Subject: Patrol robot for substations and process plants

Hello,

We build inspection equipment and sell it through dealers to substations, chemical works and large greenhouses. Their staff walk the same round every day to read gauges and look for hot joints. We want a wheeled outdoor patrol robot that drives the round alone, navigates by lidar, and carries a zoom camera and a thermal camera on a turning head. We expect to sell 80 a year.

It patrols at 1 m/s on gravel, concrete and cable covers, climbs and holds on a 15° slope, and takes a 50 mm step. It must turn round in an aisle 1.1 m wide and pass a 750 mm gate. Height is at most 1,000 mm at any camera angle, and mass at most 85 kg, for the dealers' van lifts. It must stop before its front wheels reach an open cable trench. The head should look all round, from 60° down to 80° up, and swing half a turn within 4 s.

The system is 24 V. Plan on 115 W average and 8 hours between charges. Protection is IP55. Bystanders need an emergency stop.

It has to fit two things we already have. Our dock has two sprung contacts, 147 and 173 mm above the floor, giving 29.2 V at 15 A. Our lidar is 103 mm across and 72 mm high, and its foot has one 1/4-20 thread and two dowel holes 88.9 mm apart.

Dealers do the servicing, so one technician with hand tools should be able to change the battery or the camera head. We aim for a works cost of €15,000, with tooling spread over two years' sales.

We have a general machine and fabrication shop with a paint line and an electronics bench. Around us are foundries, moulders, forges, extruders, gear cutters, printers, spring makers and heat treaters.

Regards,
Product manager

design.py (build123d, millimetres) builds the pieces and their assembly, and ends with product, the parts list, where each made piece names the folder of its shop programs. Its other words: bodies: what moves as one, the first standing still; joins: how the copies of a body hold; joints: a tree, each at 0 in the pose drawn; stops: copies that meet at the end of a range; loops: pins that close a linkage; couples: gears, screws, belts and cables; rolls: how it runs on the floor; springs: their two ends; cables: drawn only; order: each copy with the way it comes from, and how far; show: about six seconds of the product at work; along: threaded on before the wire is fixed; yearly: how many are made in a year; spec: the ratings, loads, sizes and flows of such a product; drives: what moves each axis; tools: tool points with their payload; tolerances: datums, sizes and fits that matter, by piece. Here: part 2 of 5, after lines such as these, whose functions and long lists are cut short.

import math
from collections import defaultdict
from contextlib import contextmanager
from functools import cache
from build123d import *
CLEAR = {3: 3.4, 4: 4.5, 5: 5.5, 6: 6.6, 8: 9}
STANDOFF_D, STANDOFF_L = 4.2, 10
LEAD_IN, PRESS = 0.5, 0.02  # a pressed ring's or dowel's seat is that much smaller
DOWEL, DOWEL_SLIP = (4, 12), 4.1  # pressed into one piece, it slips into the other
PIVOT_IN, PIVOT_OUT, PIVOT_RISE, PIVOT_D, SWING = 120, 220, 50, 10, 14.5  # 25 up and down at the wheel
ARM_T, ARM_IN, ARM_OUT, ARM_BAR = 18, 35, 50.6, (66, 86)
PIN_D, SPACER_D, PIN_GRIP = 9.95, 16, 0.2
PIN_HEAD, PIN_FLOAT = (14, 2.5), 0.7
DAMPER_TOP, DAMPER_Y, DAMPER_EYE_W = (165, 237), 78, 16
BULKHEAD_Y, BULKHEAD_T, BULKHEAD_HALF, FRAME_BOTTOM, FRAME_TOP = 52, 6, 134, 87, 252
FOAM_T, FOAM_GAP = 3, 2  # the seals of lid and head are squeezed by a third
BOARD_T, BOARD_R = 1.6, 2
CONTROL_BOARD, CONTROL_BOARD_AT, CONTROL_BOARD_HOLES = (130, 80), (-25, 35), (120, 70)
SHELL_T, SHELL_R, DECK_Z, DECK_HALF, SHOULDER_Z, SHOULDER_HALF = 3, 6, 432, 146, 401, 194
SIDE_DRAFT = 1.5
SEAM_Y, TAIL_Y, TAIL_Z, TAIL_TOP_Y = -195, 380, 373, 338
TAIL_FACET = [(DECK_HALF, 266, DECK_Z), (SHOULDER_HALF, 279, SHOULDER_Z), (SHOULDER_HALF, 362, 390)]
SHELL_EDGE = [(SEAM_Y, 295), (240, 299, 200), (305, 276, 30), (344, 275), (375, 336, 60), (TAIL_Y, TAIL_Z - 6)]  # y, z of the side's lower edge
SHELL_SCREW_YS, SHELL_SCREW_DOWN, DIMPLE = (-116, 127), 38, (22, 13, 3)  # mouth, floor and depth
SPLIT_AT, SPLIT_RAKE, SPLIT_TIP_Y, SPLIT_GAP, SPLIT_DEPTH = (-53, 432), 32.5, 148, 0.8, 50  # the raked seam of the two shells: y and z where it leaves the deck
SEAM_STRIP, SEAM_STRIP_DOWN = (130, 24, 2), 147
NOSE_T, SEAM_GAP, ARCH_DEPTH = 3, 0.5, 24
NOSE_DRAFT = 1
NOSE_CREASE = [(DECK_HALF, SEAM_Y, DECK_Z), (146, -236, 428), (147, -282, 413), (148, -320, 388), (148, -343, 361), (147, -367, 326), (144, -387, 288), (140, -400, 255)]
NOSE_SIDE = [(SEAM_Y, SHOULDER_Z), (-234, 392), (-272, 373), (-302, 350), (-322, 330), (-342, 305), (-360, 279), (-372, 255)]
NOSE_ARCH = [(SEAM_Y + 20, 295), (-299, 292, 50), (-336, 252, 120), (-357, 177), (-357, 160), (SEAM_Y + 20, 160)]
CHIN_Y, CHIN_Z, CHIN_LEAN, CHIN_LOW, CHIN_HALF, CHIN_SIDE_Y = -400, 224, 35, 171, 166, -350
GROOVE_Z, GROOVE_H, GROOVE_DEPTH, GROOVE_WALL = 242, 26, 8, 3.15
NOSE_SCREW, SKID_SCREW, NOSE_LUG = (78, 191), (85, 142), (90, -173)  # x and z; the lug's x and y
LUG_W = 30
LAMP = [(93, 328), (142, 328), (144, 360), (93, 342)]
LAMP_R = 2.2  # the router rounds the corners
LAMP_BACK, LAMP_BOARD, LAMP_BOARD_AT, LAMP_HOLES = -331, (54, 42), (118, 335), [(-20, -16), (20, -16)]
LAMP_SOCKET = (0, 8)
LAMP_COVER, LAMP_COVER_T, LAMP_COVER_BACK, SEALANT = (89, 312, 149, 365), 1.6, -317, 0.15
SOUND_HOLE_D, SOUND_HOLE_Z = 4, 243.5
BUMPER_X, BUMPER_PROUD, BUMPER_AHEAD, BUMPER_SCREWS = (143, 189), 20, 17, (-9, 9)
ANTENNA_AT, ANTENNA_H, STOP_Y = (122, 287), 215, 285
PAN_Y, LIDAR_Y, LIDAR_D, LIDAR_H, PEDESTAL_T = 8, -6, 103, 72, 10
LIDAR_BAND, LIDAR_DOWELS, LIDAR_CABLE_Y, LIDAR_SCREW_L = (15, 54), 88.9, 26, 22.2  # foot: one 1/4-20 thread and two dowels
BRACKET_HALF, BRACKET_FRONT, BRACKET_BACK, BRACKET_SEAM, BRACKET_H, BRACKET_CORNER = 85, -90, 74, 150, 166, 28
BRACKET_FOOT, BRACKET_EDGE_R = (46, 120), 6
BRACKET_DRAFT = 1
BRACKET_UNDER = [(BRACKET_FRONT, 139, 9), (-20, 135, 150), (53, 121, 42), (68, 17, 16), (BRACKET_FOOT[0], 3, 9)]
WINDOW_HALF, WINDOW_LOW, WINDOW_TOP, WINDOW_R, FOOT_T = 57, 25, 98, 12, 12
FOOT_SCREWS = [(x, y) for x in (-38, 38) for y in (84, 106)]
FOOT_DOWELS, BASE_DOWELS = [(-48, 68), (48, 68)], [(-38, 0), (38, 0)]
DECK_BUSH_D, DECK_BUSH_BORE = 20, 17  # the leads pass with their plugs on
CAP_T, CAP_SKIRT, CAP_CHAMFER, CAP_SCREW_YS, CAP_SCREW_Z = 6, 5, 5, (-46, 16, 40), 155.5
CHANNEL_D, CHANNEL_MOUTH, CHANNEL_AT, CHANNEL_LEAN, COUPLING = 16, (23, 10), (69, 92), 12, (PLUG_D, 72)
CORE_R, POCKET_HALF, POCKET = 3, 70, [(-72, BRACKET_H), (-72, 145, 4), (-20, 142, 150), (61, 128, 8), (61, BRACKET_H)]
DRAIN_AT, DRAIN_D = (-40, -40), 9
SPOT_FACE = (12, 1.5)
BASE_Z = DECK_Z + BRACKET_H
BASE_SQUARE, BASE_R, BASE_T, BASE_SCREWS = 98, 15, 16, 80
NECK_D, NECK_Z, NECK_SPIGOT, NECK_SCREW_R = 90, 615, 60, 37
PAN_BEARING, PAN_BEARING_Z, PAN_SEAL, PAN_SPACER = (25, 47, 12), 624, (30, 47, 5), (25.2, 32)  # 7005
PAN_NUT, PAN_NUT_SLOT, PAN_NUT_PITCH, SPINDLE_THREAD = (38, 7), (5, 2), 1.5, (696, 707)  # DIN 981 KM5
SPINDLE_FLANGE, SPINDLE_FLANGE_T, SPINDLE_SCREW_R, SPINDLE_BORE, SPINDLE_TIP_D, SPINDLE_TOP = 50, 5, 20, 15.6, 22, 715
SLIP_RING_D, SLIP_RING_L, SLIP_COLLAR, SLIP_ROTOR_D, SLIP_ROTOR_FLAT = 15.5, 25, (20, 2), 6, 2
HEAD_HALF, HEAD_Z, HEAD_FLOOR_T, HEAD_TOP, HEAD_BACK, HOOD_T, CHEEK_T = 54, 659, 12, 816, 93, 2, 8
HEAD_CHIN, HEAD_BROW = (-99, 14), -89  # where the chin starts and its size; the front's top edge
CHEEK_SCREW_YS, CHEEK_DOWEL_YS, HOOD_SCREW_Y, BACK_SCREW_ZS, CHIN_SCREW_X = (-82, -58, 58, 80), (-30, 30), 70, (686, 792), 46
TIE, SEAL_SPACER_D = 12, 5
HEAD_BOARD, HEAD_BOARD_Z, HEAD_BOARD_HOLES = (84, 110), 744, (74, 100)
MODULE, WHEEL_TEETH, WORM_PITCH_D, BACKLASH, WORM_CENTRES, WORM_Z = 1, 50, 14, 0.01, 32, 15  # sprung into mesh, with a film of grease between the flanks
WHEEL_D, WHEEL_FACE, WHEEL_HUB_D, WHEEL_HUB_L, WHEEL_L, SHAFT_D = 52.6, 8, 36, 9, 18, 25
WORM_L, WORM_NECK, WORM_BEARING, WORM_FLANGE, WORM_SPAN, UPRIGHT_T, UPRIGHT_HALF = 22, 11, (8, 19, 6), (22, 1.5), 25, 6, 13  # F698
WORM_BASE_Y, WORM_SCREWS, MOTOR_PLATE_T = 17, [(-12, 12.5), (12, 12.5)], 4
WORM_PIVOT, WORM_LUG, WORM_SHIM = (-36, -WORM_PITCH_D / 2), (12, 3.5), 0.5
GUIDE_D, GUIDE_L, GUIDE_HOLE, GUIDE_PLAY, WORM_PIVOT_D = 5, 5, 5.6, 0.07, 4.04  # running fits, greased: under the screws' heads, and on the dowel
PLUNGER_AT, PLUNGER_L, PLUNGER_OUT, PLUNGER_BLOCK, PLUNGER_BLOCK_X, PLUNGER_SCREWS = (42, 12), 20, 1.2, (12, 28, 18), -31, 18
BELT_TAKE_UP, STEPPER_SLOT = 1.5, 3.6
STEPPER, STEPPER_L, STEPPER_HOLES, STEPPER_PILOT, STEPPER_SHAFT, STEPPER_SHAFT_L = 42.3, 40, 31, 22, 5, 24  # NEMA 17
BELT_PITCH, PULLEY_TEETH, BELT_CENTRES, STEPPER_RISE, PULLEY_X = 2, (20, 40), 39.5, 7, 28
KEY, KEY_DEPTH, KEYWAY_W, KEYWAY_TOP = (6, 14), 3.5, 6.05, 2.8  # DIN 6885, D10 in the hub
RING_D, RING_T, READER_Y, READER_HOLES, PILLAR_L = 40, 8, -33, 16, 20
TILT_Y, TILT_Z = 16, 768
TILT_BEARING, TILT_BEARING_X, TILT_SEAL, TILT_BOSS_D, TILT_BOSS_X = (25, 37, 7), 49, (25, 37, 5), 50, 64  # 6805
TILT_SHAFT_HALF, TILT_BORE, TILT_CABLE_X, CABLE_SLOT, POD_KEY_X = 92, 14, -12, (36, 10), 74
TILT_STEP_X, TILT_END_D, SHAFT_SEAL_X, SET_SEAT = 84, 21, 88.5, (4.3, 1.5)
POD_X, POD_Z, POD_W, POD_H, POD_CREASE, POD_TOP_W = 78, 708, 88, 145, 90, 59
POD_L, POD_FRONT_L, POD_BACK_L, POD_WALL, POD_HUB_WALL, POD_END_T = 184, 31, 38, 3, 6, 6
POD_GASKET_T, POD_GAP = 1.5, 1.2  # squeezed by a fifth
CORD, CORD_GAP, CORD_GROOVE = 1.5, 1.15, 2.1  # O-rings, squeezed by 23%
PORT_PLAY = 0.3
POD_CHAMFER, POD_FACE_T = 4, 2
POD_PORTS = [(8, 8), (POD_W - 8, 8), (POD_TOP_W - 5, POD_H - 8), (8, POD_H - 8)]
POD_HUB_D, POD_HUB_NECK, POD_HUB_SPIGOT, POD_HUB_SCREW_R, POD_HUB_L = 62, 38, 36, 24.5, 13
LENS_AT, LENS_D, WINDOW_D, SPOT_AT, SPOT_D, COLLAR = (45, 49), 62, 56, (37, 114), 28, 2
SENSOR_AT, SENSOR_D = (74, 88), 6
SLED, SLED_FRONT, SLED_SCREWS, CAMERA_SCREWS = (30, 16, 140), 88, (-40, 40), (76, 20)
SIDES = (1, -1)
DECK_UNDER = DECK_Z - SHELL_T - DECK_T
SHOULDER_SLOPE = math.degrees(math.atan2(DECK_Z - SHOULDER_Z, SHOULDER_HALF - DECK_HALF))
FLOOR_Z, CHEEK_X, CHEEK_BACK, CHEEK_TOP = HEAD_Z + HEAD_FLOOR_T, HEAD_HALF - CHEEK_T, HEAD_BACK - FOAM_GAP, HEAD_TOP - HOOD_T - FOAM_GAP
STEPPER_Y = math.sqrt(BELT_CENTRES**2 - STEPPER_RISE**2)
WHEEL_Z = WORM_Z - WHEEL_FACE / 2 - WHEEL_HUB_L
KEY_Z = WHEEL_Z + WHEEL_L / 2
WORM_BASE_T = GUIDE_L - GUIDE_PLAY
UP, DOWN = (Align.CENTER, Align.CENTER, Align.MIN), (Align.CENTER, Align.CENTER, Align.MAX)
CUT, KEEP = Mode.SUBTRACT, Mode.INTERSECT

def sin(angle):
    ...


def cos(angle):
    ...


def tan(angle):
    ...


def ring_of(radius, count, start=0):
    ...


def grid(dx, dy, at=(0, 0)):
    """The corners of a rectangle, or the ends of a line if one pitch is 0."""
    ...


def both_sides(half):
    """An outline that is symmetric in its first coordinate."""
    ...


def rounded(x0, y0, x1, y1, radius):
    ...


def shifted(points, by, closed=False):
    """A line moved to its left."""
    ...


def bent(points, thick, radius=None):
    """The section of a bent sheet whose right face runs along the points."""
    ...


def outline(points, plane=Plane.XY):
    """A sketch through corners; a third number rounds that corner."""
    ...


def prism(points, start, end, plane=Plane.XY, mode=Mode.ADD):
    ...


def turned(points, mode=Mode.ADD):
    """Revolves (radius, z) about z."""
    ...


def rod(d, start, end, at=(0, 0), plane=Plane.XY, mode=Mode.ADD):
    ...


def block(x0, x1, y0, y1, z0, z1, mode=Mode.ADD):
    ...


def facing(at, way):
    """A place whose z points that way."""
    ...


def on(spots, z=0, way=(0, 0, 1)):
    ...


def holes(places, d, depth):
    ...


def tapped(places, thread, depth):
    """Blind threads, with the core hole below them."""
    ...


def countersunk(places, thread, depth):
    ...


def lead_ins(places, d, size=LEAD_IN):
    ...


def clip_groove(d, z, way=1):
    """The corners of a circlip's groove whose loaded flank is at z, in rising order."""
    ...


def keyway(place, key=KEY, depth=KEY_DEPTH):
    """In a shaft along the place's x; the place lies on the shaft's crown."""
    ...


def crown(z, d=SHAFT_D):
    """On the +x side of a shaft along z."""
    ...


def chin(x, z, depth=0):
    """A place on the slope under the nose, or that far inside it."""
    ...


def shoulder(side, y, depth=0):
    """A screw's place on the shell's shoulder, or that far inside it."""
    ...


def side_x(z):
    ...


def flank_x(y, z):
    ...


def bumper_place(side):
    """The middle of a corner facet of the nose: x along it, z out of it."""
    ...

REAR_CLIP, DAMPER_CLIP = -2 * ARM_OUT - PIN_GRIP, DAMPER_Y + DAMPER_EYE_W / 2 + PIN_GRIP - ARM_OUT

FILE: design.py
def pivot_pin(front):
    """Bar that is sold tempered to 800 MPa, ground, between two circlips; z = 0 is the wishbone's front face."""
    r, groove = PIN_D / 2, lambda z, way: [(min(radius, PIN_D / 2), h) for radius, h in clip_groove(PIVOT_D, z, way)]
    with BuildPart() as pin:
        turned([(0, REAR_CLIP - 3.5), (r - LEAD_IN, REAR_CLIP - 3.5), (r, REAR_CLIP - 3), *groove(REAR_CLIP, -1), *groove(front, 1), (r, front + 3), (r - LEAD_IN, front + 3.5), (0, front + 3.5)])
    return pin.part


@cache
def make_upper_pin():
    return pivot_pin(PIN_GRIP)


@cache
def make_lower_pin():
    """Carries the damper's eye too."""
    return pivot_pin(DAMPER_CLIP)


INNER_CLIP = BULKHEAD_Y + BULKHEAD_T + PIN_FLOAT - ARM_IN


def inner_pin(stock=0):
    """stock: what is left on the shank for grinding."""
    r, end, (head, high) = PIN_D / 2 + stock, LEAD_IN + stock, PIN_HEAD
    groove, tip = [(r if radius == PIVOT_D / 2 else radius, z) for radius, z in clip_groove(PIVOT_D, INNER_CLIP)], INNER_CLIP + 3.5
    with BuildPart() as pin:
        turned([(0, -high), (head / 2, -high), (head / 2, 0), (r, 0), *groove, (r, tip - end), (r - end, tip), (0, tip)])
    return pin.part


@cache
def make_inner_pin():
    """Goes from inside the wishbone's fork through its eye and the bulkhead's bush; the gearmotor swings between two heads."""
    return inner_pin()


def make_damper_spacer():
    """Reaches from the wishbone to the damper's lower eye."""
    return make_sleeve(PIVOT_D + 0.2, SPACER_D, 0, DAMPER_Y - DAMPER_EYE_W / 2 - PIN_GRIP - ARM_OUT)


# ---------------------------------------------------------------- Shell and nose


def shell_body(inset, front, back, bottom):
    """The faceted body, that far inside the shell's skin."""
    a, b, c = map(Vector, TAIL_FACET)
    facets = [((0, 0, DECK_Z), (0, 0, 1)), ((0, TAIL_TOP_Y, DECK_Z), (0, DECK_Z - TAIL_Z, TAIL_Y - TAIL_TOP_Y))]
    for s in SIDES:
        facet = (b - a).cross(c - b)
        facets += [((s * DECK_HALF, 0, DECK_Z), (s * sin(SHOULDER_SLOPE), 0, cos(SHOULDER_SLOPE))), ((s * SHOULDER_HALF, 0, SHOULDER_Z), (s * cos(SIDE_DRAFT), 0, sin(SIDE_DRAFT))), ((s * a.X, a.Y, a.Z), (s * facet.X, facet.Y, facet.Z))]
    with BuildPart() as body:
        block(-250, 250, front, 600, bottom, 500)
        for at, way in facets:
            split(bisect_by=Plane(at, z_dir=way).offset(-inset), keep=Keep.BOTTOM)
        creases = [e for e in body.edges() if e.center().Z > bottom + 1 and e.center().Y > front + 1]
        fillet(creases, SHELL_R - inset)
        block(-250, 250, front, back, bottom, 500, KEEP)
    return body.part


SHELL_OFFCUT = [*SHELL_EDGE, (TAIL_Y + 20, TAIL_Z - 6), (TAIL_Y + 20, 240), (SEAM_Y - 20, 240), (SEAM_Y - 20, SHELL_EDGE[0][1])]
ANTENNAS = grid(2 * ANTENNA_AT[0], 0, (0, ANTENNA_AT[1]))


@cache
def whole_shell():
    """Both shells before they are parted; each screw sits in a dimple."""
    (mouth, floor, deep), spots = DIMPLE, [shoulder(s, y) for s in SIDES for y in SHELL_SCREW_YS]
    with BuildPart() as shell:
        add(shell_body(0, SEAM_Y, TAIL_Y, 260))
        add(shell_body(SHELL_T, SEAM_Y - 10, TAIL_Y + 10, 250), mode=CUT)
        with Locations(*[at * Pos(0, 0, -SHELL_T) for at in spots]):
            Cone(floor / 2 + 1, mouth / 2 + 1, deep, align=DOWN)
        add(dimples(), mode=CUT)
        prism(SHELL_OFFCUT, -200, 200, Plane.YZ, CUT)
        holes(on([(0, LIDAR_Y)], DECK_Z), LIDAR_D + 2, SHELL_T)
        holes(on([(0, STOP_Y)], DECK_Z), 16.2, SHELL_T)
        holes(on(ANTENNAS, DECK_Z), 10.2, SHELL_T)
        holes(spots, CLEAR[6], deep + SHELL_T)  # room to grow in the sun
    return shell.part


def dimples():
    mouth, floor, deep = DIMPLE
    with BuildPart() as dimple:
        turned([(0, 0), (0, -deep), (floor / 2, -deep, 3), (mouth / 2, 0)])
    return [shoulder(s, y) * dimple.part for s in SIDES for y in SHELL_SCREW_YS]


def down_seam(run):
    return SPLIT_AT[0] + run * cos(SPLIT_RAKE), SPLIT_AT[1] - run * sin(SPLIT_RAKE)


# What is cut off each shell, from the side and from above. On the deck the seam steps back to the bracket's foot
SPLIT_LINE = [down_seam(-40), down_seam(340)]
FRONT_LINE = shifted([SPLIT_LINE[0], down_seam((SPLIT_TIP_Y - SPLIT_AT[0]) / cos(SPLIT_RAKE)), (SPLIT_TIP_Y, 260)], -SPLIT_GAP)
AHEAD_OF_SEAM = [*SPLIT_LINE, *[(SEAM_Y - 20, z) for _, z in SPLIT_LINE[::-1]]]
BEHIND_SEAM = [*FRONT_LINE, (TAIL_Y + 20, FRONT_LINE[-1][1]), (TAIL_Y + 20, FRONT_LINE[0][1])]
FOOT_SLOT = both_sides([(DECK_HALF, SEAM_Y - 20), (DECK_HALF, SPLIT_AT[0]), (BRACKET_HALF + 1, SPLIT_AT[0], 5 - SPLIT_GAP), (BRACKET_HALF + 1, PAN_Y + BRACKET_FOOT[1] + 1, 6)])
TONGUE_OFFCUT = both_sides([(DECK_HALF + 2, TAIL_Y + 20), (DECK_HALF + 2, SPLIT_AT[0] - SPLIT_GAP, 4.5), (BRACKET_HALF + 1 - SPLIT_GAP, SPLIT_AT[0] - SPLIT_GAP, 5), (BRACKET_HALF + 1 - SPLIT_GAP, PAN_Y + BRACKET_FOOT[0] - 1, 2)])


def trim_flanks(offcut):
    for s in SIDES:
        extrude(outline(offcut, Plane.YZ.offset(s * SHOULDER_HALF)), amount=SPLIT_DEPTH, dir=(s, 0, -tan(SIDE_DRAFT)), both=True, mode=CUT)  # square to the other flank


@cache
def make_shell():
    """After two screws it slides off backward, past the bracket, and bares the rear sockets and all screws of the electronics box's lid."""
    with BuildPart() as shell:
        add(whole_shell())
        trim_flanks(AHEAD_OF_SEAM)
        prism(FOOT_SLOT, SHOULDER_Z, DECK_Z + 1, mode=CUT)
    return shell.part


@cache
def make_front_shell():
    """Lifts over the lidar and leaves forward."""
    with BuildPart() as shell:
        add(whole_shell())
        trim_flanks(BEHIND_SEAM)
        prism(TONGUE_OFFCUT, TAIL_Z - 20, DECK_Z + 1, mode=CUT)
    return shell.part


@cache
def make_seam_strip():
    """Glued behind the front shell's raked edge; the shell laps over it, so that the two flanks stay flush."""
    length, width, thick = SEAM_STRIP
    with BuildPart() as strip:
        prism(rounded(-length / 2, -width / 2, length / 2, width / 2, 6), 0, thick)
    return strip.part


def strip_place(side):
    y, z = down_seam(SEAM_STRIP_DOWN)
    flank = Plane((side * side_x(z), y, z), x_dir=(0, 1, 0), z_dir=(-side * cos(SIDE_DRAFT), 0, -sin(SIDE_DRAFT)))
    return flank.location * Pos(0, 0, SHELL_T) * Rot(0, 0, side * SPLIT_RAKE)


def nose_rib(xs, line):
    """A closed line round the nose's profile: the curve, then straight from corner to corner."""
    points, count = [Vector(x, y, z) for x, (y, z) in zip(xs, line)], len(NOSE_CREASE)
    corners = [*points[count - 1:], points[0]]
    return Wire([Edge.make_spline(points[:count]), *[Edge.make_line(a, b) for a, b in zip(corners, corners[1:])]])


def run_on(a, b, share):
    """That share of the way from a to b beyond b."""
    return tuple(q + (q - p) * share for p, q in zip(a, b))


def nose_lines(inset):
    """The crease and the side's edge as (x, y, z), that far inside the skin; below the chin they run on to the trim."""
    corner, (y, z) = (NOSE_CREASE[-1][0], CHIN_Y, CHIN_Z), NOSE_SIDE[-1]
    bevel = math.degrees(math.atan2(y - CHIN_Y, flank_x(y, z) - corner[0]))
    knee = (y + (side_x(CHIN_Z) - side_x(z)) * tan(bevel), CHIN_Z)
    crease = [*NOSE_CREASE, corner, run_on(corner, (CHIN_HALF, chin(0, CHIN_LOW).position.Y, CHIN_LOW), 0.4)]
    band = shifted([p[1:] for p in crease], inset)
    side = shifted([*NOSE_SIDE, knee, run_on(knee, (CHIN_SIDE_Y, CHIN_LOW), 0.4)], inset * tan(45 - bevel / 2))
    band, side = ([(SEAM_Y, line[0][1]), *line[1:], (SEAM_Y, CHIN_LOW - 50)] for line in (band, side))
    return [(p[0] - inset * tan(bevel / 2), *q) for p, q in zip([*crease, crease[-1]], band)], [(flank_x(*p) - inset, *p) for p in side]


def nose_band(inset):
    """The middle band's profile as a prism."""
    *band, corner, low, _ = [p[1:] for p in nose_lines(inset)[0]]
    band += [corner, run_on(corner, low, 1), (SEAM_Y, 0)]
    return Solid.extrude(Face(nose_rib([-200] * len(band), band)), (400, 0, 0))


@cache
def nose_body(inset):
    """The curved band, with its corners bevelled down to the sides."""
    crease, side = nose_lines(inset)
    proud = [run_on(a, b, 0.25) for a, b in zip(side, crease)]
    ribs = [nose_rib([s * p[0] for p in line], [p[1:] for p in line]) for line, s in ((side, -1), (proud, -1), (proud, 1), (side, 1))]
    return Solid.make_loft(ribs, ruled=True) & nose_band(inset)


@cache
def nose_groove():  # its walls slope so that the sheet can follow
    half, low, high = NOSE_CREASE[-1][0] - 2, GROOVE_Z - GROOVE_H / 2, GROOVE_Z + GROOVE_H / 2 - 0.5
    mouth = outline(rounded(-half, low - 1, half, high, 6), Plane.XZ.offset(1 - CHIN_Y))
    return loft([mouth, outline(rounded(9 - half, low + 3, half - 9, high - 4, 2), Plane.XZ.offset(-CHIN_Y - GROOVE_DEPTH))], mode=Mode.PRIVATE)


def lamp_outline(side, grow):
    return [(side * x, z, LAMP_R + max(grow, -0.2)) for x, z in shifted(LAMP, -grow, closed=True)]


def lamp_prism(side, grow, mode=Mode.ADD):
    prism(lamp_outline(side, grow), -LAMP_BACK, -CHIN_Y, Plane.XZ, mode)


def lamp_place(side):
    """The lamp board's underside; its LEDs look forward."""
    return Plane((side * LAMP_BOARD_AT[0], LAMP_BACK + BOARD_T, LAMP_BOARD_AT[1]), x_dir=(1, 0, 0), z_dir=(0, -1, 0)).location


def lamp_screws(side, out):
    return [facing((side * LAMP_BOARD_AT[0] + x, LAMP_BACK + out, LAMP_BOARD_AT[1] + z), (0, 1, 0)) for x, z in LAMP_HOLES]


@cache
def make_nose():
    behind_groove = offset(nose_groove(), GROOVE_WALL, mode=Mode.PRIVATE)
    with BuildPart() as nose:
        add(nose_body(0))
        add(nose_body(NOSE_T) - behind_groove, mode=CUT)
        add(nose_groove(), mode=CUT)
        block(-200, 200, CHIN_Y - 1, SEAM_Y - SEAM_GAP, CHIN_LOW, DECK_Z + 1, KEEP)
        holes([facing((0, CHIN_Y + GROOVE_DEPTH, SOUND_HOLE_Z), (0, -1, 0))], SOUND_HOLE_D, 2 * GROOVE_WALL)
        for s in SIDES:
            extrude(outline(NOSE_ARCH, Plane.YZ.offset(s * SHOULDER_HALF)), amount=ARCH_DEPTH, dir=(s, tan(NOSE_DRAFT), -tan(SIDE_DRAFT)), both=True, mode=CUT)  # square to the other flank
            lamp_prism(s, 0, CUT)
            holes([bumper_place(s) * Pos(x, 0, 1) for x in (0, *BUMPER_SCREWS)], CLEAR[4], NOSE_T + 2)
            holes([chin(s * NOSE_SCREW[0], NOSE_SCREW[1], -1)], CLEAR[6], NOSE_T + 2)
    return nose.part


@cache
def make_nose_lug():
    """Glued under the nose's top; reaches under the deck plate."""
    root, seam, tip, under = SEAM_Y - 32, SEAM_Y - SEAM_GAP, NOSE_LUG[1] + 9, DECK_UNDER - 10
    with BuildPart() as top:
        block(-LUG_W / 2, LUG_W / 2, root, seam, DECK_UNDER - 3, DECK_Z)
        add(nose_band(NOSE_T), mode=KEEP)
    with BuildPart() as lug:
        prism([(root, DECK_UNDER - 3), (root + 14, under, 6), (tip, under, 2), (tip, DECK_UNDER), (seam, DECK_UNDER), (seam, DECK_UNDER - 3)], -LUG_W / 2, LUG_W / 2, Plane.YZ)
        add(top.part)
        holes(on([(0, NOSE_LUG[1])], DECK_UNDER), 5, 10)  # M4 insert
    return lug.part


def lamp_lens(side):
    """A cup that is glued behind the nose: its floor fills the window, its rim carries the board."""
    with BuildPart() as pane:
        lamp_prism(side, -0.2)
        add(nose_band(0), mode=KEEP)
    with BuildPart() as room:
        lamp_prism(side, -1.5)
        add(nose_band(NOSE_T - 0.5), mode=KEEP)
    with BuildPart() as lens:
        lamp_prism(side, 2)
        for x, z in LAMP_HOLES:
            x, z = side * LAMP_BOARD_AT[0] + x, LAMP_BOARD_AT[1] + z
            prism([(x - 4, z - 4, 3.9), (x + 4, z - 4, 3.9), (x + 4, LAMP[0][1]), (x - 4, LAMP[0][1])], -LAMP_BACK, -CHIN_Y, Plane.XZ)
        add(nose_body(NOSE_T), mode=KEEP)
        add(pane.part)
        add(room.part, mode=CUT)
        holes(lamp_screws(side, 0), 2.3, 10)
    return lens.part


@cache
def make_left_lamp_lens():
    return lamp_lens(1)


@cache
def make_right_lamp_lens():
    return lamp_lens(-1)


def lamp_cover(side):
    """Bedded on sealant over lens, board and plug, against the wheels' spray; the lead is sealed into its hole."""
    (x0, z0, x1, z1), t = LAMP_COVER, LAMP_COVER_T
    with BuildPart() as cover:
        prism(handed(rounded(x0 - t, z0 - t, x1 + t, z1 + t, 2 + t), side), -LAMP_COVER_BACK, -CHIN_Y, Plane.XZ)
        prism(handed(rounded(x0, z0, x1, z1, 2), side), t - LAMP_COVER_BACK, -CHIN_Y, Plane.XZ, CUT)
        add(nose_body(NOSE_T + SEALANT), mode=KEEP)
        holes([facing((side * LAMP_BOARD_AT[0], LAMP_COVER_BACK, LAMP_BOARD_AT[1] + LAMP_SOCKET[1]), (0, 1, 0))], 4.2, t)
    return cover.part


@cache
def make_left_lamp_cover():
    return lamp_cover(1)


@cache
def make_right_lamp_cover():
    return lamp_cover(-1)


def bare_board(size, spots):
    with BuildPart() as board:
        prism(rounded(-size[0] / 2, -size[1] / 2, size[0] / 2, size[1] / 2, BOARD_R), 0, BOARD_T)
        holes(on(spots, BOARD_T), 3.2, BOARD_T)
    return board.part


@cache
def make_lamp_board():
    return bare_board(LAMP_BOARD, LAMP_HOLES)


@cache
def make_control_board():
    return bare_board(CONTROL_BOARD, grid(*CONTROL_BOARD_HOLES))


@cache
def make_head_board():
    return bare_board(HEAD_BOARD, grid(*HEAD_BOARD_HOLES))


# ---------------------------------------------------------------- Lidar foot and bracket


@cache
def make_lidar_pedestal():
    with BuildPart() as pedestal:
        rod(LIDAR_D, 0, PEDESTAL_T)
        holes(on([(0, 0)], PEDESTAL_T), CLEAR[6], PEDESTAL_T)
        holes(on([(0, LIDAR_CABLE_Y)], PEDESTAL_T), DECK_BUSH_D + 3, PEDESTAL_T)
        holes(on(grid(LIDAR_DOWELS, 0), PEDESTAL_T), 4.3, PEDESTAL_T)
    return pedestal.part


def bracket_plan(inset):
    half = BRACKET_HALF - inset
    return both_sides([(half, BRACKET_FRONT + inset, BRACKET_CORNER - inset), (half, BRACKET_BACK - inset, 12 - min(inset, 5.5))])


def cap_screws(x):
    return [facing((s * x, y, CAP_SCREW_Z), (s, 0, 0)) for s in SIDES for y in CAP_SCREW_YS]


BRACKET_TOP, SEAT_INSET = BRACKET_H - CAP_T - 0.3, CAP_SKIRT + 0.1
BRACKET_PROFILE = [(BRACKET_FRONT, BRACKET_H), *BRACKET_UNDER, (BRACKET_FOOT[0], -20), (BRACKET_FOOT[1], -20), (BRACKET_FOOT[1], 2, 12), (96, 68, 250), (BRACKET_BACK - 3, BRACKET_H)]
BRACKET_PLAN = both_sides([(BRACKET_HALF, BRACKET_FRONT - 0.5, BRACKET_CORNER), (BRACKET_HALF, BRACKET_FOOT[1] + 1)])
BRACKET_WINDOW = rounded(-WINDOW_HALF, WINDOW_LOW, WINDOW_HALF, WINDOW_TOP, WINDOW_R)
BRACKET_RECESS = rounded(-WINDOW_HALF, FOOT_T, WINDOW_HALF, BRACKET_H + WINDOW_R, WINDOW_R)  # way for the driver
CHANNEL = facing((*CHANNEL_AT, -SHELL_T), (0, sin(CHANNEL_LEAN), -cos(CHANNEL_LEAN)))


def drafted(profile, half):
    """Lofted across x through a side profile that is fullest in the middle, where the mould parts."""
    lean = [(*q, *p[2:]) for p, q in zip(profile, shifted(profile, half * tan(BRACKET_DRAFT), closed=True))]
    return loft([outline(points, Plane.YZ.offset(x)) for points, x in ((lean, -half), (profile, 0), (lean, half))], ruled=True, mode=Mode.PRIVATE)


def bracket_body(stock=0):
    """The casting's outside; stock: what is left for the mill under the foot and round the cap's seat."""
    with BuildPart() as body:
        add(drafted(BRACKET_PROFILE, BRACKET_HALF))
        flanks = body.faces().sort_by(Axis.X)
        fillet([e for f in (flanks[0], flanks[-1]) for e in f.edges() if -15 < e.center().Z < BRACKET_TOP], BRACKET_EDGE_R)
        prism(BRACKET_PLAN, -SHELL_T - stock, BRACKET_TOP + stock if stock else BRACKET_SEAM, mode=KEEP)
        if stock:
            add(drafted(rounded(BRACKET_FRONT - 5, -SHELL_T - stock, BRACKET_FOOT[1] + 5, BRACKET_H + 5, 0), BRACKET_HALF + 1), mode=KEEP)
        else:
            prism(bracket_plan(SEAT_INSET), BRACKET_SEAM, BRACKET_TOP)
    return body.part


@cache
def bracket_hollows():
    """What the core leaves: the window between the legs, the recess behind it and the pocket under the cap."""
    with BuildPart() as hollows:
        prism(POCKET, -POCKET_HALF, POCKET_HALF, Plane.YZ)
        fillet([e for e in hollows.edges() if abs(e.center().X) > 1 and e.center().Z < BRACKET_TOP], CORE_R)
        prism(BRACKET_RECESS, -BRACKET_FOOT[1] - 1, -BRACKET_BACK, Plane.XZ)
        fillet([e for e in hollows.edges() if abs(e.center().Y - BRACKET_BACK) < 0.1], CORE_R)
        prism(BRACKET_WINDOW, -BRACKET_FOOT[1] - 1, 0, Plane.XZ)
    return hollows.part


@cache
def make_head_bracket():
    """A sand-cast C on two legs; its foot passes through the shell and is dowelled to the deck plate."""
    with BuildPart() as bracket:
        add(bracket_body())
        add(bracket_hollows(), mode=CUT)
        with Locations(CHANNEL * Pos(0, 0, 3)):
            Cylinder(CHANNEL_D / 2, BRACKET_H + 8, align=DOWN, mode=CUT)
            Cylinder(CHANNEL_MOUTH[0] / 2, CHANNEL_MOUTH[1], align=DOWN, mode=CUT)
        with Locations(CHANNEL * Pos(0, 0, 3 - CHANNEL_MOUTH[1])):
            Cone(1, CHANNEL_MOUTH[0] / 2, 0.27 * CHANNEL_MOUTH[0], align=DOWN, mode=CUT)  # the drill's point
        holes(on(FOOT_SCREWS, FOOT_T), CLEAR[6], FOOT_T + SHELL_T)
        holes(on(FOOT_SCREWS, FOOT_T), *SPOT_FACE)
        holes(on(FOOT_DOWELS, -SHELL_T, (0, 0, -1)), DOWEL_SLIP, 9)
        holes(on([DRAIN_AT], BRACKET_TOP), DRAIN_D, 30)
        holes(cap_screws(BRACKET_HALF - SEAT_INSET), 3, BRACKET_HALF - SEAT_INSET - POCKET_HALF)
    return bracket.part


@cache
def make_bracket_cap():
    """The head is screwed to it on the bench."""
    with BuildPart() as cap:
        prism(bracket_plan(0), BRACKET_SEAM, BRACKET_H)
        chamfer(cap.faces().sort_by(Axis.Z)[-1].edges(), CAP_CHAMFER)
        prism(bracket_plan(CAP_SKIRT), BRACKET_SEAM, BRACKET_H - CAP_T, mode=CUT)
        holes(on([(0, 0)], BRACKET_H), SPINDLE_FLANGE, CAP_T)
        holes(on(grid(BASE_SCREWS, BASE_SCREWS), BRACKET_H), CLEAR[6], CAP_T)
        holes(on(BASE_DOWELS, BRACKET_H), DOWEL_SLIP, CAP_T)
        holes(cap_screws(BRACKET_HALF), CLEAR[3], CAP_SKIRT)
        holes(cap_screws(BRACKET_HALF), 6, 3)
    return cap.part


# ---------------------------------------------------------------- Pan


SPINDLE_SCREWS, NECK_SCREWS = ring_of(SPINDLE_SCREW_R, 4, 45), ring_of(NECK_SCREW_R, 4, 45)
PAN_BEARING_TOP = PAN_BEARING_Z + 2 * PAN_BEARING[2]
SLIP_SCREW_Z = SPINDLE_TOP - 4


@cache
def make_pan_base():
    half = BASE_SQUARE / 2
    with BuildPart() as base:
        prism(rounded(-half, -half, half, half, BASE_R), 0, BASE_T)
        chamfer(base.faces().sort_by(Axis.Z)[-1].edges(), 1.5)
        holes(on([(0, 0)], BASE_T), PAN_SEAL[0], BASE_T)
        holes(on([(0, 0)], 0, (0, 0, -1)), SPINDLE_FLANGE + 1, SPINDLE_FLANGE_T)
        lead_ins(on([(0, 0)], SPINDLE_FLANGE_T, (0, 0, -1)), PAN_SEAL[0])
        holes(on(SPINDLE_SCREWS, BASE_T), 4, BASE_T - SPINDLE_FLANGE_T)
        holes(on([(SPINDLE_SCREW_R, 0)], BASE_T), 3 - PRESS, BASE_T)
        holes(on(BASE_DOWELS, BASE_T), DOWEL[0] - PRESS, BASE_T)
        tapped(on(grid(BASE_SCREWS, BASE_SCREWS), 0, (0, 0, -1)), 6, 10)
    return base.part


@cache
def make_pan_spindle():
    """Stands still; z is the height above the floor. The slip ring's plug passes its bore. A nut on its thread clamps encoder ring, worm wheel, spacer and both inner rings to its shoulder."""
    r, land, flange, tip, thread_top = SHAFT_D / 2, PAN_SEAL[0] / 2 - 0.01, BASE_Z + SPINDLE_FLANGE_T, SPINDLE_TIP_D / 2, SPINDLE_THREAD[1]
    bore = SPINDLE_BORE / 2
    with BuildPart() as spindle:
        turned([(bore, BASE_Z), (SPINDLE_FLANGE / 2, BASE_Z), (SPINDLE_FLANGE / 2, flange), (land, flange), (land, PAN_BEARING_Z - 1.5), (land - 0.5, PAN_BEARING_Z), (r, PAN_BEARING_Z),
                (r, thread_top - 1), (tip, thread_top + 0.5), (tip, SPINDLE_TOP), (bore + LEAD_IN, SPINDLE_TOP), (bore, SPINDLE_TOP - LEAD_IN)])
        keyway(crown(FLOOR_Z + KEY_Z))
        holes(on(SPINDLE_SCREWS, flange), CLEAR[4], SPINDLE_FLANGE_T)
        holes(on([(-SPINDLE_SCREW_R, 0)], flange), 3.1, SPINDLE_FLANGE_T)  # a dowel clocks it
        holes([crown(SLIP_SCREW_Z)], 3, 6)
    return spindle.part


@cache
def make_pan_neck():
    """So long that the tilting pods pass the bracket's cap by 27, more than a finger needs."""
    bore, spigot = (PAN_BEARING[1] - PRESS) / 2, NECK_SPIGOT / 2 - 0.02
    groove = [(bore if radius == PAN_BEARING[1] / 2 else radius, z) for radius, z in clip_groove(PAN_BEARING[1], PAN_BEARING_Z, -1)]
    with BuildPart() as neck:
        turned([(bore + LEAD_IN, NECK_Z), (NECK_D / 2, NECK_Z), (NECK_D / 2, HEAD_Z), (spigot, HEAD_Z), (spigot, FLOOR_Z - 0.7), (spigot - LEAD_IN, FLOOR_Z - 0.2), (bore - 3, FLOOR_Z - 0.2), (bore - 3, PAN_BEARING_TOP), (bore, PAN_BEARING_TOP),
                *groove[::-1], (bore, NECK_Z + LEAD_IN)])
        tapped(on(NECK_SCREWS, HEAD_Z), 5, 10)
    return neck.part


def make_pan_spacer():
    """Stands on the upper inner ring, and sets the worm wheel's throat level with the worm."""
    return make_sleeve(*PAN_SPACER, 0, FLOOR_Z + WHEEL_Z - PAN_BEARING_TOP)


# The worm drives' places in the head, and the outer line of the hood
PAN_DRIVE = Pos(0, 0, FLOOR_Z) * Rot(0, 0, 180)
TILT_DRIVE = Plane((CHEEK_X, TILT_Y, TILT_Z), x_dir=(0, 0, -1), z_dir=(-1, 0, 0)).location
DRIVE_SCREWS, PILLARS = [(x, WORM_CENTRES + y) for x, y in WORM_SCREWS], grid(READER_HOLES, 0, (0, READER_Y))

DRIVE_PIVOT, BLOCK_AT = (WORM_PIVOT[0], WORM_CENTRES + WORM_PIVOT[1]), (PLUNGER_BLOCK_X, WORM_CENTRES + PLUNGER_AT[0])
BLOCK_SCREWS = grid(0, PLUNGER_SCREWS, BLOCK_AT)
HOOD_LINE = [(HEAD_BACK + HOOD_T, HEAD_TOP), (HEAD_BROW, HEAD_TOP), (HEAD_CHIN[0] - HEAD_CHIN[1], HEAD_Z + HEAD_CHIN[1]), (HEAD_CHIN[0], HEAD_Z)]
CHEEK_LINE = shifted(HOOD_LINE, HOOD_T + FOAM_GAP)
CHEEK_MID, TIE_AT = HEAD_HALF - CHEEK_T / 2, (CHEEK_BACK - TIE / 2, CHEEK_TOP - TIE / 2)


def chin_y(z):
    """The seal's land at the chin."""
    return HEAD_CHIN[0] + (HOOD_T + FOAM_GAP) * math.sqrt(2) - (z - HEAD_Z)


def chin_screws(out):
    z = HEAD_Z + 6.5
    return [facing((s * CHIN_SCREW_X, chin_y(z), z), (0, -1, -1)) * Pos(0, 0, out) for s in SIDES]


def top_screws(out, sides=SIDES):
    return on([(s * CHEEK_MID, t * HOOD_SCREW_Y) for s in sides for t in SIDES], CHEEK_TOP + out)


def hood_screws(out):
    return top_screws(out) + chin_screws(out)


def back_screws(out, sides=SIDES):
    return [facing((s * CHEEK_MID, CHEEK_BACK + out, z), (0, 1, 0)) for s in sides for z in BACK_SCREW_ZS]


def tie_screw(side):
    return facing((side * HEAD_HALF, *TIE_AT), (side, 0, 0))


@cache
def make_head_floor():
    with BuildPart() as floor:
        prism([(chin_y(HEAD_Z), HEAD_Z), (CHEEK_BACK, HEAD_Z), (CHEEK_BACK, FLOOR_Z), (chin_y(FLOOR_Z - 0.5), FLOOR_Z), (chin_y(FLOOR_Z - 0.5), FLOOR_Z - 0.5)], -HEAD_HALF, HEAD_HALF, Plane.YZ)
        holes(on([(0, 0)], FLOOR_Z), NECK_SPIGOT, HEAD_FLOOR_T)
        countersunk(on(NECK_SCREWS, FLOOR_Z), 5, HEAD_FLOOR_T)
        countersunk(on([(s * (CHEEK_MID - 0.5), y) for s in SIDES for y in CHEEK_SCREW_YS], HEAD_Z, (0, 0, -1)), 3, HEAD_FLOOR_T)
        holes(on([(s * CHEEK_MID, y) for s in SIDES for y in CHEEK_DOWEL_YS], FLOOR_Z), 3 - PRESS, HEAD_FLOOR_T)
        tapped([PAN_DRIVE * Pos(*p) for p in DRIVE_SCREWS], 4, 8)
        tapped([PAN_DRIVE * Pos(*p) for p in PILLARS + BLOCK_SCREWS], 3, 8)
        holes([PAN_DRIVE * Pos(*DRIVE_PIVOT)], DOWEL[0] - PRESS, HEAD_FLOOR_T)
        holes(chin_screws(0), 3, 12)
    return floor.part


def cheek(side):
    """A side wall of the head, with the seat of a tilt bearing; the left one carries the tilt drive."""
    plane, (_, brow, nose_tip, _) = Plane.YZ, CHEEK_LINE
    axis = lambda x: [facing((side * x, TILT_Y, TILT_Z), (side, 0, 0))]
    with BuildPart() as wall:
        prism([(chin_y(FLOOR_Z), FLOOR_Z), (CHEEK_BACK, FLOOR_Z), (CHEEK_BACK, CHEEK_TOP), (*brow, 0.5), (*nose_tip, 0.5)], side * CHEEK_X, side * HEAD_HALF, plane)
        with Locations(*axis(TILT_BOSS_X)):
            Cylinder(TILT_BOSS_D / 2, TILT_BOSS_X - HEAD_HALF, align=DOWN)
        holes(axis(TILT_BOSS_X), TILT_BEARING[1] - PRESS, TILT_BOSS_X - TILT_BEARING_X)
        holes(axis(TILT_BOSS_X), TILT_BEARING[1] - 4, TILT_BOSS_X - CHEEK_X)
        lead_ins(axis(TILT_BOSS_X), TILT_BEARING[1])
        tapped(on([(side * (CHEEK_MID - 0.5), y) for y in CHEEK_SCREW_YS], FLOOR_Z, (0, 0, -1)), 3, 9)
        holes(on([(side * CHEEK_MID, y) for y in CHEEK_DOWEL_YS], FLOOR_Z, (0, 0, -1)), 3.1, 8)
        tapped(top_screws(0, [side]) + back_screws(0, [side]), 3, 7)
        countersunk([tie_screw(side)], 3, CHEEK_T)
        if side > 0:
            holes([TILT_DRIVE * Pos(*p) for p in DRIVE_SCREWS], 4, CHEEK_T)
            holes([TILT_DRIVE * Pos(*p) for p in PILLARS + BLOCK_SCREWS], 3, CHEEK_T)
            holes([TILT_DRIVE * Pos(*DRIVE_PIVOT)], DOWEL[0] - PRESS, CHEEK_T)
    return wall.part


@cache
def make_left_cheek():
    return cheek(1)


@cache
def make_right_cheek():
    return cheek(-1)


@cache
def make_head_tie():
    """Joins the cheeks, and closes the lands of both seals."""
    with BuildPart() as tie:
        Box(2 * CHEEK_X, TIE, TIE)
        tapped([facing((s * CHEEK_X, 0, 0), (s, 0, 0)) for s in SIDES], 3, 10)
    return tie.part


@cache
def make_head_hood():
    with BuildPart() as hood:
        prism(bent(HOOD_LINE, HOOD_T), -HEAD_HALF, HEAD_HALF, Plane.YZ)
        holes(hood_screws(FOAM_GAP + HOOD_T), CLEAR[3], HOOD_T)
    return hood.part


HEAD_BOARD_PLACE = Plane((0, HEAD_BACK + HOOD_T, HEAD_BOARD_Z), x_dir=(1, 0, 0), z_dir=(0, -1, 0)).location


@cache
def make_head_back():
    with BuildPart() as back:
        prism(rounded(-HEAD_HALF, HEAD_Z, HEAD_HALF, HEAD_TOP - HOOD_T - 0.3, 1), -HEAD_BACK - HOOD_T, -HEAD_BACK, Plane.XZ)
        holes(back_screws(FOAM_GAP + HOOD_T), CLEAR[3], HOOD_T)
        holes([HEAD_BOARD_PLACE * Pos(*p, HOOD_T) for p in grid(*HEAD_BOARD_HOLES)], STANDOFF_D, HOOD_T)
    return back.part


@cache
def make_back_gasket():
    with BuildPart() as gasket:
        prism(rounded(-HEAD_HALF, HEAD_Z, HEAD_HALF, CHEEK_TOP, 1), -HEAD_BACK, FOAM_T - HEAD_BACK, Plane.XZ)
        prism(rounded(-CHEEK_X, FLOOR_Z, CHEEK_X, CHEEK_TOP - TIE, 2), -HEAD_BACK, FOAM_T - HEAD_BACK, Plane.XZ, CUT)
        holes(back_screws(FOAM_GAP), SEAL_SPACER_D, FOAM_T)
    return gasket.part


FORK_T = 1.5


@cache
def make_slip_ring_fork():
    """Slides onto the flats of the slip ring's rotor from the side, under its lead, and takes it round, with play so that it bears no side load."""
    jaw = SLIP_ROTOR_FLAT + 0.2
    with BuildPart() as fork:
        prism(both_sides([(READER_HOLES / 2 + 5, READER_Y - 5, 3), (READER_HOLES / 2 + 5, READER_Y + 5, 3), (8, 7, 2), (jaw, 7, 1.5), (jaw, -SLIP_ROTOR_D / 2 - 1, 1)]), 0, FORK_T)
        holes(on(PILLARS, FORK_T), CLEAR[3], FORK_T)
    return fork.part


# ---------------------------------------------------------------- Worm drive


@cache
def make_worm_bracket():
    """The worm runs along x at y = 0; the stepper hangs on the plate beside it, in slots that tighten the belt.
    It rocks on a dowel that stands on the pitch line, so that the worm's thrust doesn't turn it; two shoulder screws keep it down and end its way at 0.2 mm."""
    motor, edge, top = (STEPPER_Y, WORM_Z + STEPPER_RISE), STEPPER / 2 + 2, WORM_Z + UPRIGHT_HALF
    with BuildPart() as bracket:
        block(-WORM_SPAN, WORM_SPAN, -UPRIGHT_HALF, WORM_BASE_Y, 0, top)
        block(UPRIGHT_T - WORM_SPAN, WORM_SPAN - UPRIGHT_T, -UPRIGHT_HALF, WORM_BASE_Y, WORM_BASE_T, top, CUT)
        prism([(0, 0), (STEPPER_Y + edge, 0, 2), (STEPPER_Y + edge, motor[1] + edge, 3), (STEPPER_Y - edge, motor[1] + edge, 3), (STEPPER_Y - edge, top, 7), (0, top)], WORM_SPAN - MOTOR_PLATE_T, WORM_SPAN, Plane.YZ)
        holes([facing((WORM_SPAN, 0, WORM_Z), (1, 0, 0))], WORM_BEARING[1] - PRESS / 2, 2 * WORM_SPAN)
        with BuildSketch(Plane.YZ.offset(WORM_SPAN)):
            with Locations(motor):
                SlotCenterToCenter(BELT_TAKE_UP, STEPPER_PILOT + 0.3)
                with GridLocations(STEPPER_HOLES, STEPPER_HOLES, 2, 2):
                    SlotCenterToCenter(BELT_TAKE_UP, STEPPER_SLOT)
        extrude(amount=-MOTOR_PLATE_T, mode=CUT)
        holes(on(WORM_SCREWS, WORM_BASE_T), GUIDE_HOLE, WORM_BASE_T)
        block(WORM_PIVOT[0] - WORM_LUG[0] / 2, -WORM_SPAN, -UPRIGHT_HALF, WORM_LUG[0] - UPRIGHT_HALF, 0, WORM_LUG[1])
        holes(on([WORM_PIVOT], WORM_LUG[1]), WORM_PIVOT_D, WORM_LUG[1])
    return bracket.part


@cache
def make_plunger_block():
    """Holds the spring plunger that presses the worm into mesh."""
    thick, _, height = PLUNGER_BLOCK
    with BuildPart() as holder:
        Box(*PLUNGER_BLOCK, align=UP)
        holes([facing((thick / 2, 0, PLUNGER_AT[1]), (1, 0, 0))], 6, thick)
        holes(on(grid(0, PLUNGER_SCREWS), height), CLEAR[3], height)
    return holder.part


WORM_LEAD, WORM_ROOT, WORM_TIP = math.pi * MODULE, WORM_PITCH_D / 2 - 1.25 * MODULE, WORM_PITCH_D / 2 + MODULE
WORM_GAP = WORM_LEAD / 2 + BACKLASH - 2.5 * MODULE * tan(20)  # at the root
WORM_CLIP = WORM_SPAN + WORM_FLANGE[1]
WORM_ENDS = (-WORM_CLIP - WORM_SHIM - 2.5, PULLEY_X + 16)


def worm_blank(stock=0):
    """Before the thread is cut; stock: what is left on the seats for grinding. The tail's shoulder stands back, so that a shim can preload both bearings."""
    r, end, seat, (tail, tip) = WORM_BEARING[0] / 2 + stock, 0.4 + stock, WORM_CLIP - WORM_BEARING[2], WORM_ENDS
    groove = lambda z, way: [(r if radius == WORM_BEARING[0] / 2 else radius, h) for radius, h in clip_groove(WORM_BEARING[0], z, way)]
    with BuildPart() as blank:
        turned([(0, tail), (r - end, tail), (r, tail + end), *groove(-WORM_CLIP - WORM_SHIM, -1), (r, WORM_SHIM - seat), (WORM_NECK / 2, WORM_SHIM - seat), (WORM_NECK / 2, -WORM_L / 2), (WORM_TIP, -WORM_L / 2 + 1.5), (WORM_TIP, WORM_L / 2 - 1.5),
                (WORM_NECK / 2, WORM_L / 2), (WORM_NECK / 2, seat), (r, seat), *groove(WORM_CLIP, 1), (r, tip - end), (r - end, tip), (0, tip)])
    return blank.part


@cache
def make_worm():
    """One start, right hand; the flanks are hardened, then polished."""
    r, mouth = WORM_BEARING[0] / 2, WORM_GAP / 2 + (WORM_TIP + 0.2 - WORM_ROOT) * tan(20)
    section = outline([(WORM_ROOT, -WORM_GAP / 2), (WORM_TIP + 0.2, -mouth), (WORM_TIP + 0.2, mouth), (WORM_ROOT, WORM_GAP / 2)], Plane.XZ)
    turn = Solid.sweep(section.face(), Edge.make_helix(WORM_LEAD, WORM_LEAD, WORM_ROOT), is_frenet=True)
    with BuildPart() as worm:
        add(worm_blank())
        for k in range(-4, 4):
            add(Pos(0, 0, k * WORM_LEAD) * turn, mode=CUT)
        block(r - 0.5, r, -r, r, PULLEY_X + 1, PULLEY_X + 7, CUT)  # flat for the pulley's screw
    return worm.part


WHEEL_R, HOB_R = WHEEL_TEETH * MODULE / 2, WORM_TIP + 0.25 * MODULE


def tooth_gap(z):
    """The gap about +x that a hob of the worm's size rolls out, at z from the wheel's middle."""
    root, rise = WORM_PITCH_D / 2 - math.sqrt(HOB_R**2 - z**2), WORM_LEAD / (2 * math.pi)

    def cut(side, height, rolled=True):
        """What the hob's flank leaves, from its point at that height above the pitch line."""
        depth = WORM_PITCH_D / 2 - height
        r = math.hypot(depth, z)
        along = side * (WORM_LEAD / 4 - (r - WORM_PITCH_D / 2) * tan(20)) + rise * math.atan2(z, depth)
        touch = -height / (side * tan(20) * depth / r + rise * z / r**2) if rolled else 0
        return Vector(WHEEL_R + height, touch).rotate(Axis.Z, math.degrees((along - touch) / WHEEL_R))

    heights = [root + (WHEEL_D / 2 - WHEEL_R - root) * share for share in (0.1, 0.35, 0.6, 0.8, 1)]
    flanks = [[cut(s, root, False), *[cut(s, h) for h in heights]] for s in SIDES]
    with BuildSketch(Plane.XY.offset(z)) as gap:
        with BuildLine():
            for flank in flanks:
                Spline(*flank)
            Line(flanks[0][0], flanks[1][0])
            Polyline(flanks[0][-1], (WHEEL_D / 2 + 1, 0), flanks[1][-1])
        make_face()
    return gap.sketch


@cache
def make_worm_wheel():
    """A gear maker's stock wheel, since throated teeth take a hob of the worm's own size. They wrap the worm and bear on lines 7 long,
    with 270 MPa at 4 N m and 380 at 8 even if one tooth takes all. Packed with worm gear grease."""
    rim, hub, middle, top = WHEEL_D / 2, WHEEL_HUB_D / 2, WHEEL_HUB_L + WHEEL_FACE / 2, WHEEL_HUB_L + WHEEL_FACE
    gap = loft([tooth_gap((WHEEL_FACE / 2 + 0.1) * k / 3) for k in range(-3, 4)], mode=Mode.PRIVATE)
    with BuildPart() as wheel:
        turned([(0, 0), (hub, 0), (hub, WHEEL_HUB_L), (rim, WHEEL_HUB_L), (rim, top), (hub, top), (hub, WHEEL_L), (0, WHEEL_L)])
        with Locations((0, 0, middle)):
            Torus(WORM_CENTRES, WORM_PITCH_D / 2 - MODULE, mode=CUT)
            with PolarLocations(0, WHEEL_TEETH, 180 / WHEEL_TEETH):
                add(gap, mode=CUT)
        keyed_bore(WHEEL_L)
        holes([facing((0, WHEEL_HUB_D / 2, WHEEL_HUB_L / 2), (0, 1, 0))], 4, 7)
    return wheel.part


def keyed_bore(length, keyed=None):
    rod(SHAFT_D + 0.03, 0, length, mode=CUT)
    block(0, SHAFT_D / 2 + KEYWAY_TOP, -KEYWAY_W / 2, KEYWAY_W / 2, 0, keyed or length, CUT)


# ---------------------------------------------------------------- Tilt and pods


TILT_CLIP_X = TILT_BEARING_X + TILT_BEARING[2]
TILT_KEYS = (KEY_Z - CHEEK_X, -POD_KEY_X, POD_KEY_X)  # along the shaft's own z


@cache
def make_tilt_shaft():
    """Its z points to the robot's right, its x down; the camera leads enter from behind. Each end is stepped down for an O-ring, clear of the hub's keyway."""
    r, nose, end = SHAFT_D / 2, TILT_END_D / 2 - 0.04, TILT_SHAFT_HALF
    floor, near, far = TILT_END_D / 2 - CORD_GAP, SHAFT_SEAL_X - CORD_GROOVE / 2, SHAFT_SEAL_X + CORD_GROOVE / 2
    seat = (SHAFT_D + PRESS / 2) / 2  # k5
    half = [(seat, TILT_CLIP_X), *clip_groove(SHAFT_D, TILT_CLIP_X)[1:], (r, TILT_STEP_X - 1.5), (r - LEAD_IN, TILT_STEP_X), (nose, TILT_STEP_X), (nose, near), (floor, near), (floor, far), (nose, far), (nose, end - LEAD_IN), (nose - LEAD_IN, end), (TILT_BORE / 2, end)]
    with BuildPart() as shaft:
        turned([*[(radius, -z) for radius, z in half[::-1]], *half])
        for z in TILT_KEYS:
            keyway(crown(z))
        holes([facing((0, s * r, s * POD_SET_X), (0, s, 0)) for s in SIDES], *SET_SEAT)
        with BuildSketch(Plane((0, -r, -TILT_CABLE_X), x_dir=(0, 0, 1), z_dir=(0, -1, 0))):
            SlotOverall(*CABLE_SLOT)
        extrude(amount=-r, mode=CUT)
    return shaft.part


POD_HUB_SCREWS, POD_HUB_FLANGE_T = ring_of(POD_HUB_SCREW_R, 4, 45), 6
POD_HUB_X = POD_X - POD_HUB_L
POD_SET_X, POD_KEYWAY_L = POD_HUB_X + (POD_HUB_L - POD_HUB_FLANGE_T) / 2, POD_KEY_X + KEY[1] / 2 + 1 - POD_HUB_X


@cache
def make_pod_hub():
    """Slides over the key up to the shaft's step; one set screw in a seat of the shaft keeps the pod on."""
    flange, spigot, step, end = POD_HUB_L - POD_HUB_FLANGE_T, POD_HUB_SPIGOT / 2 - 0.02, TILT_STEP_X - POD_HUB_X, TILT_SHAFT_HALF - POD_HUB_X
    with BuildPart() as hub:
        turned([(0, 0), (POD_HUB_NECK / 2, 0), (POD_HUB_NECK / 2, flange), (POD_HUB_D / 2, flange), (POD_HUB_D / 2, POD_HUB_L), (spigot, POD_HUB_L), (spigot, end - LEAD_IN), (spigot - LEAD_IN, end), (0, end)])
        keyed_bore(step, POD_KEYWAY_L)
        rod(TILT_END_D, step, end, mode=CUT)
        lead_ins(on([(0, 0)], step, (0, 0, -1)), TILT_END_D, 0.8)
        holes(on(POD_HUB_SCREWS, POD_HUB_L), CLEAR[4], POD_HUB_FLANGE_T)
        holes(on([(POD_HUB_SCREW_R, 0)], POD_HUB_L), DOWEL_SLIP, POD_HUB_FLANGE_T)
        holes([facing((0, POD_HUB_NECK / 2, flange / 2), (0, 1, 0))], 4, 8)
    return hub.part


POD_SECTION = [(0, 0), (POD_W, 0), (POD_W, POD_CREASE), (POD_TOP_W, POD_H), (0, POD_H)]
POD_AXIS, COLLAR_SEAT = TILT_Z - POD_Z, COLLAR + 0.1


def pod_room():
    """The hollow of a pod, with a lug for a screw in four corners."""
    _, (right, low), crease, top, (_, high) = shifted(POD_SECTION, POD_WALL, closed=True)
    left, lug, r = POD_HUB_WALL, 12.5, 2
    slant = lambda z: crease[0] + (top[0] - crease[0]) * (z - crease[1]) / (top[1] - crease[1])
    return [(left, lug, r), (lug, lug, 1), (lug, low, r), (POD_W - lug, low, r), (POD_W - lug, lug, 1), (right, lug, r), (*crease, r), (slant(POD_H - lug), POD_H - lug, r), (POD_TOP_W - 10, POD_H - lug, 1),
            (POD_TOP_W - 10, high, r), (lug, high, r), (lug, POD_H - lug, 1), (left, POD_H - lug, r)]


def handed(points, hand):
    return [(hand * p[0], *p[1:]) for p in points]


@cache
def make_pod_tube():
    """An extrusion along z; turned end for end, it serves the other side."""
    half = POD_L / 2
    with BuildPart() as tube:
        prism([(*p, 1) for p in POD_SECTION], -half, half)
        prism(pod_room(), -half, half, mode=CUT)
        for s in SIDES:
            tapped(on(POD_PORTS, s * half, (0, 0, s)), 3, 8)
        holes([facing((0, POD_AXIS, 0), (-1, 0, 0))], POD_HUB_SPIGOT, POD_HUB_WALL)
        holes([facing((0, POD_AXIS, 0), (-1, 0, 0))], POD_HUB_SPIGOT + 2 * CORD_GROOVE, CORD_GAP)
        holes([facing((0, POD_AXIS + a, b), (-1, 0, 0)) for a, b in POD_HUB_SCREWS], 4, POD_HUB_WALL)
        holes([facing((0, POD_AXIS - POD_HUB_SCREW_R, 0), (-1, 0, 0))], DOWEL[0] - PRESS, POD_HUB_WALL)
        holes([facing((LENS_AT[0], 0, z), (0, -1, 0)) for z in SLED_SCREWS], CLEAR[4], POD_WALL)
    return tube.part


def pod_end(hand, length, front):
    """A cap that lies on the tube at z = 0."""
    with BuildPart() as cap:
        prism(handed([(*p, 1) for p in POD_SECTION], hand), 0, length)
        with BuildPart(mode=KEEP):
            extrude(outline(handed(POD_SECTION, hand)), amount=length, dir=(0, 0, 1))
            chamfer(faces().sort_by(Axis.Z)[-1].edges(), POD_CHAMFER if front else 2)
        prism(handed(POD_CAP_ROOM, hand), 0, length - POD_END_T, mode=CUT)
        holes(on(handed(POD_PORTS, hand), length), CLEAR[3], length)
        if front:
            for at, d in ((LENS_AT, LENS_D), (SPOT_AT, SPOT_D)):
                holes(on(handed([at], hand), length), d + PORT_PLAY, POD_END_T)
                holes(on(handed([at], hand), length), d + 2 * COLLAR + 1, COLLAR_SEAT)
                lead_ins(on(handed([at], hand), length - COLLAR_SEAT), d + PORT_PLAY)
            if hand > 0:
                holes(on([SENSOR_AT], length), SENSOR_D + 0.1, POD_END_T)
        else:
            holes(on(handed(POD_PORTS, hand), length), 6.2, 5)
    return cap.part


POD_CAP_ROOM = [(6, 18, 7), (18, 6, 7), (POD_W - 18, 6, 7), (POD_W - 5, 19, 7), (POD_W - 5, POD_CREASE - 1, 7), (POD_TOP_W + 4, POD_H - 18, 7), (POD_TOP_W - 18, POD_H - 6, 7), (18, POD_H - 6, 7), (6, POD_H - 18, 7)]


@cache
def make_left_pod_front():
    return pod_end(1, POD_FRONT_L, True)


@cache
def make_right_pod_front():
    return pod_end(-1, POD_FRONT_L, True)


@cache
def make_left_pod_back():
    return pod_end(-1, POD_BACK_L, False)


@cache
def make_right_pod_back():
    return pod_end(1, POD_BACK_L, False)


@cache
def make_pod_gasket():
    with BuildPart() as gasket:
        prism([(*p, 1) for p in POD_SECTION], -POD_GASKET_T / 2, POD_GASKET_T / 2)
        prism(POD_CAP_ROOM, -POD_GASKET_T, POD_GASKET_T, mode=CUT)
        holes(on(POD_PORTS, POD_GASKET_T), CLEAR[3], 2 * POD_GASKET_T)
    return gasket.part


@cache
def make_pod_face():
    """Holds the lens ring and the lamp or plug by their collars."""
    with BuildPart() as face:
        prism([(*p, 2) for p in shifted(POD_SECTION, POD_CHAMFER, closed=True)], -POD_FACE_T / 2, POD_FACE_T / 2)
        holes(on(POD_PORTS, POD_FACE_T / 2), CLEAR[3], POD_FACE_T)
        holes(on([LENS_AT], POD_FACE_T / 2), LENS_D + PORT_PLAY, POD_FACE_T)
        holes(on([SPOT_AT], POD_FACE_T / 2), SPOT_D + PORT_PLAY, POD_FACE_T)
    return face.part


@cache
def make_left_pod_face():
    with BuildPart() as face:
        add(make_pod_face())
        holes(on([SENSOR_AT], POD_FACE_T / 2), SENSOR_D + 3, POD_FACE_T)
    return face.part


WINDOW_T, WINDOW_Z, BARREL_L, LENS_RING_L, CORD_Z = 2, -4, 6.5, 12, -4.3


def barrel(d):
    """The part of a lens ring, lamp or plug that lies in the pod's front, with its O-ring's groove and its collar."""
    r, floor, (low, high) = d / 2, (d + PORT_PLAY) / 2 - CORD_GAP, (CORD_Z + s * CORD_GROOVE / 2 for s in (-1, 1))
    return [(r, -BARREL_L), (r, low), (floor, low), (floor, high), (r, high), (r, -COLLAR), (r + COLLAR, -COLLAR), (r + COLLAR, 0), (r, 0), (r, POD_FACE_T + 1)]
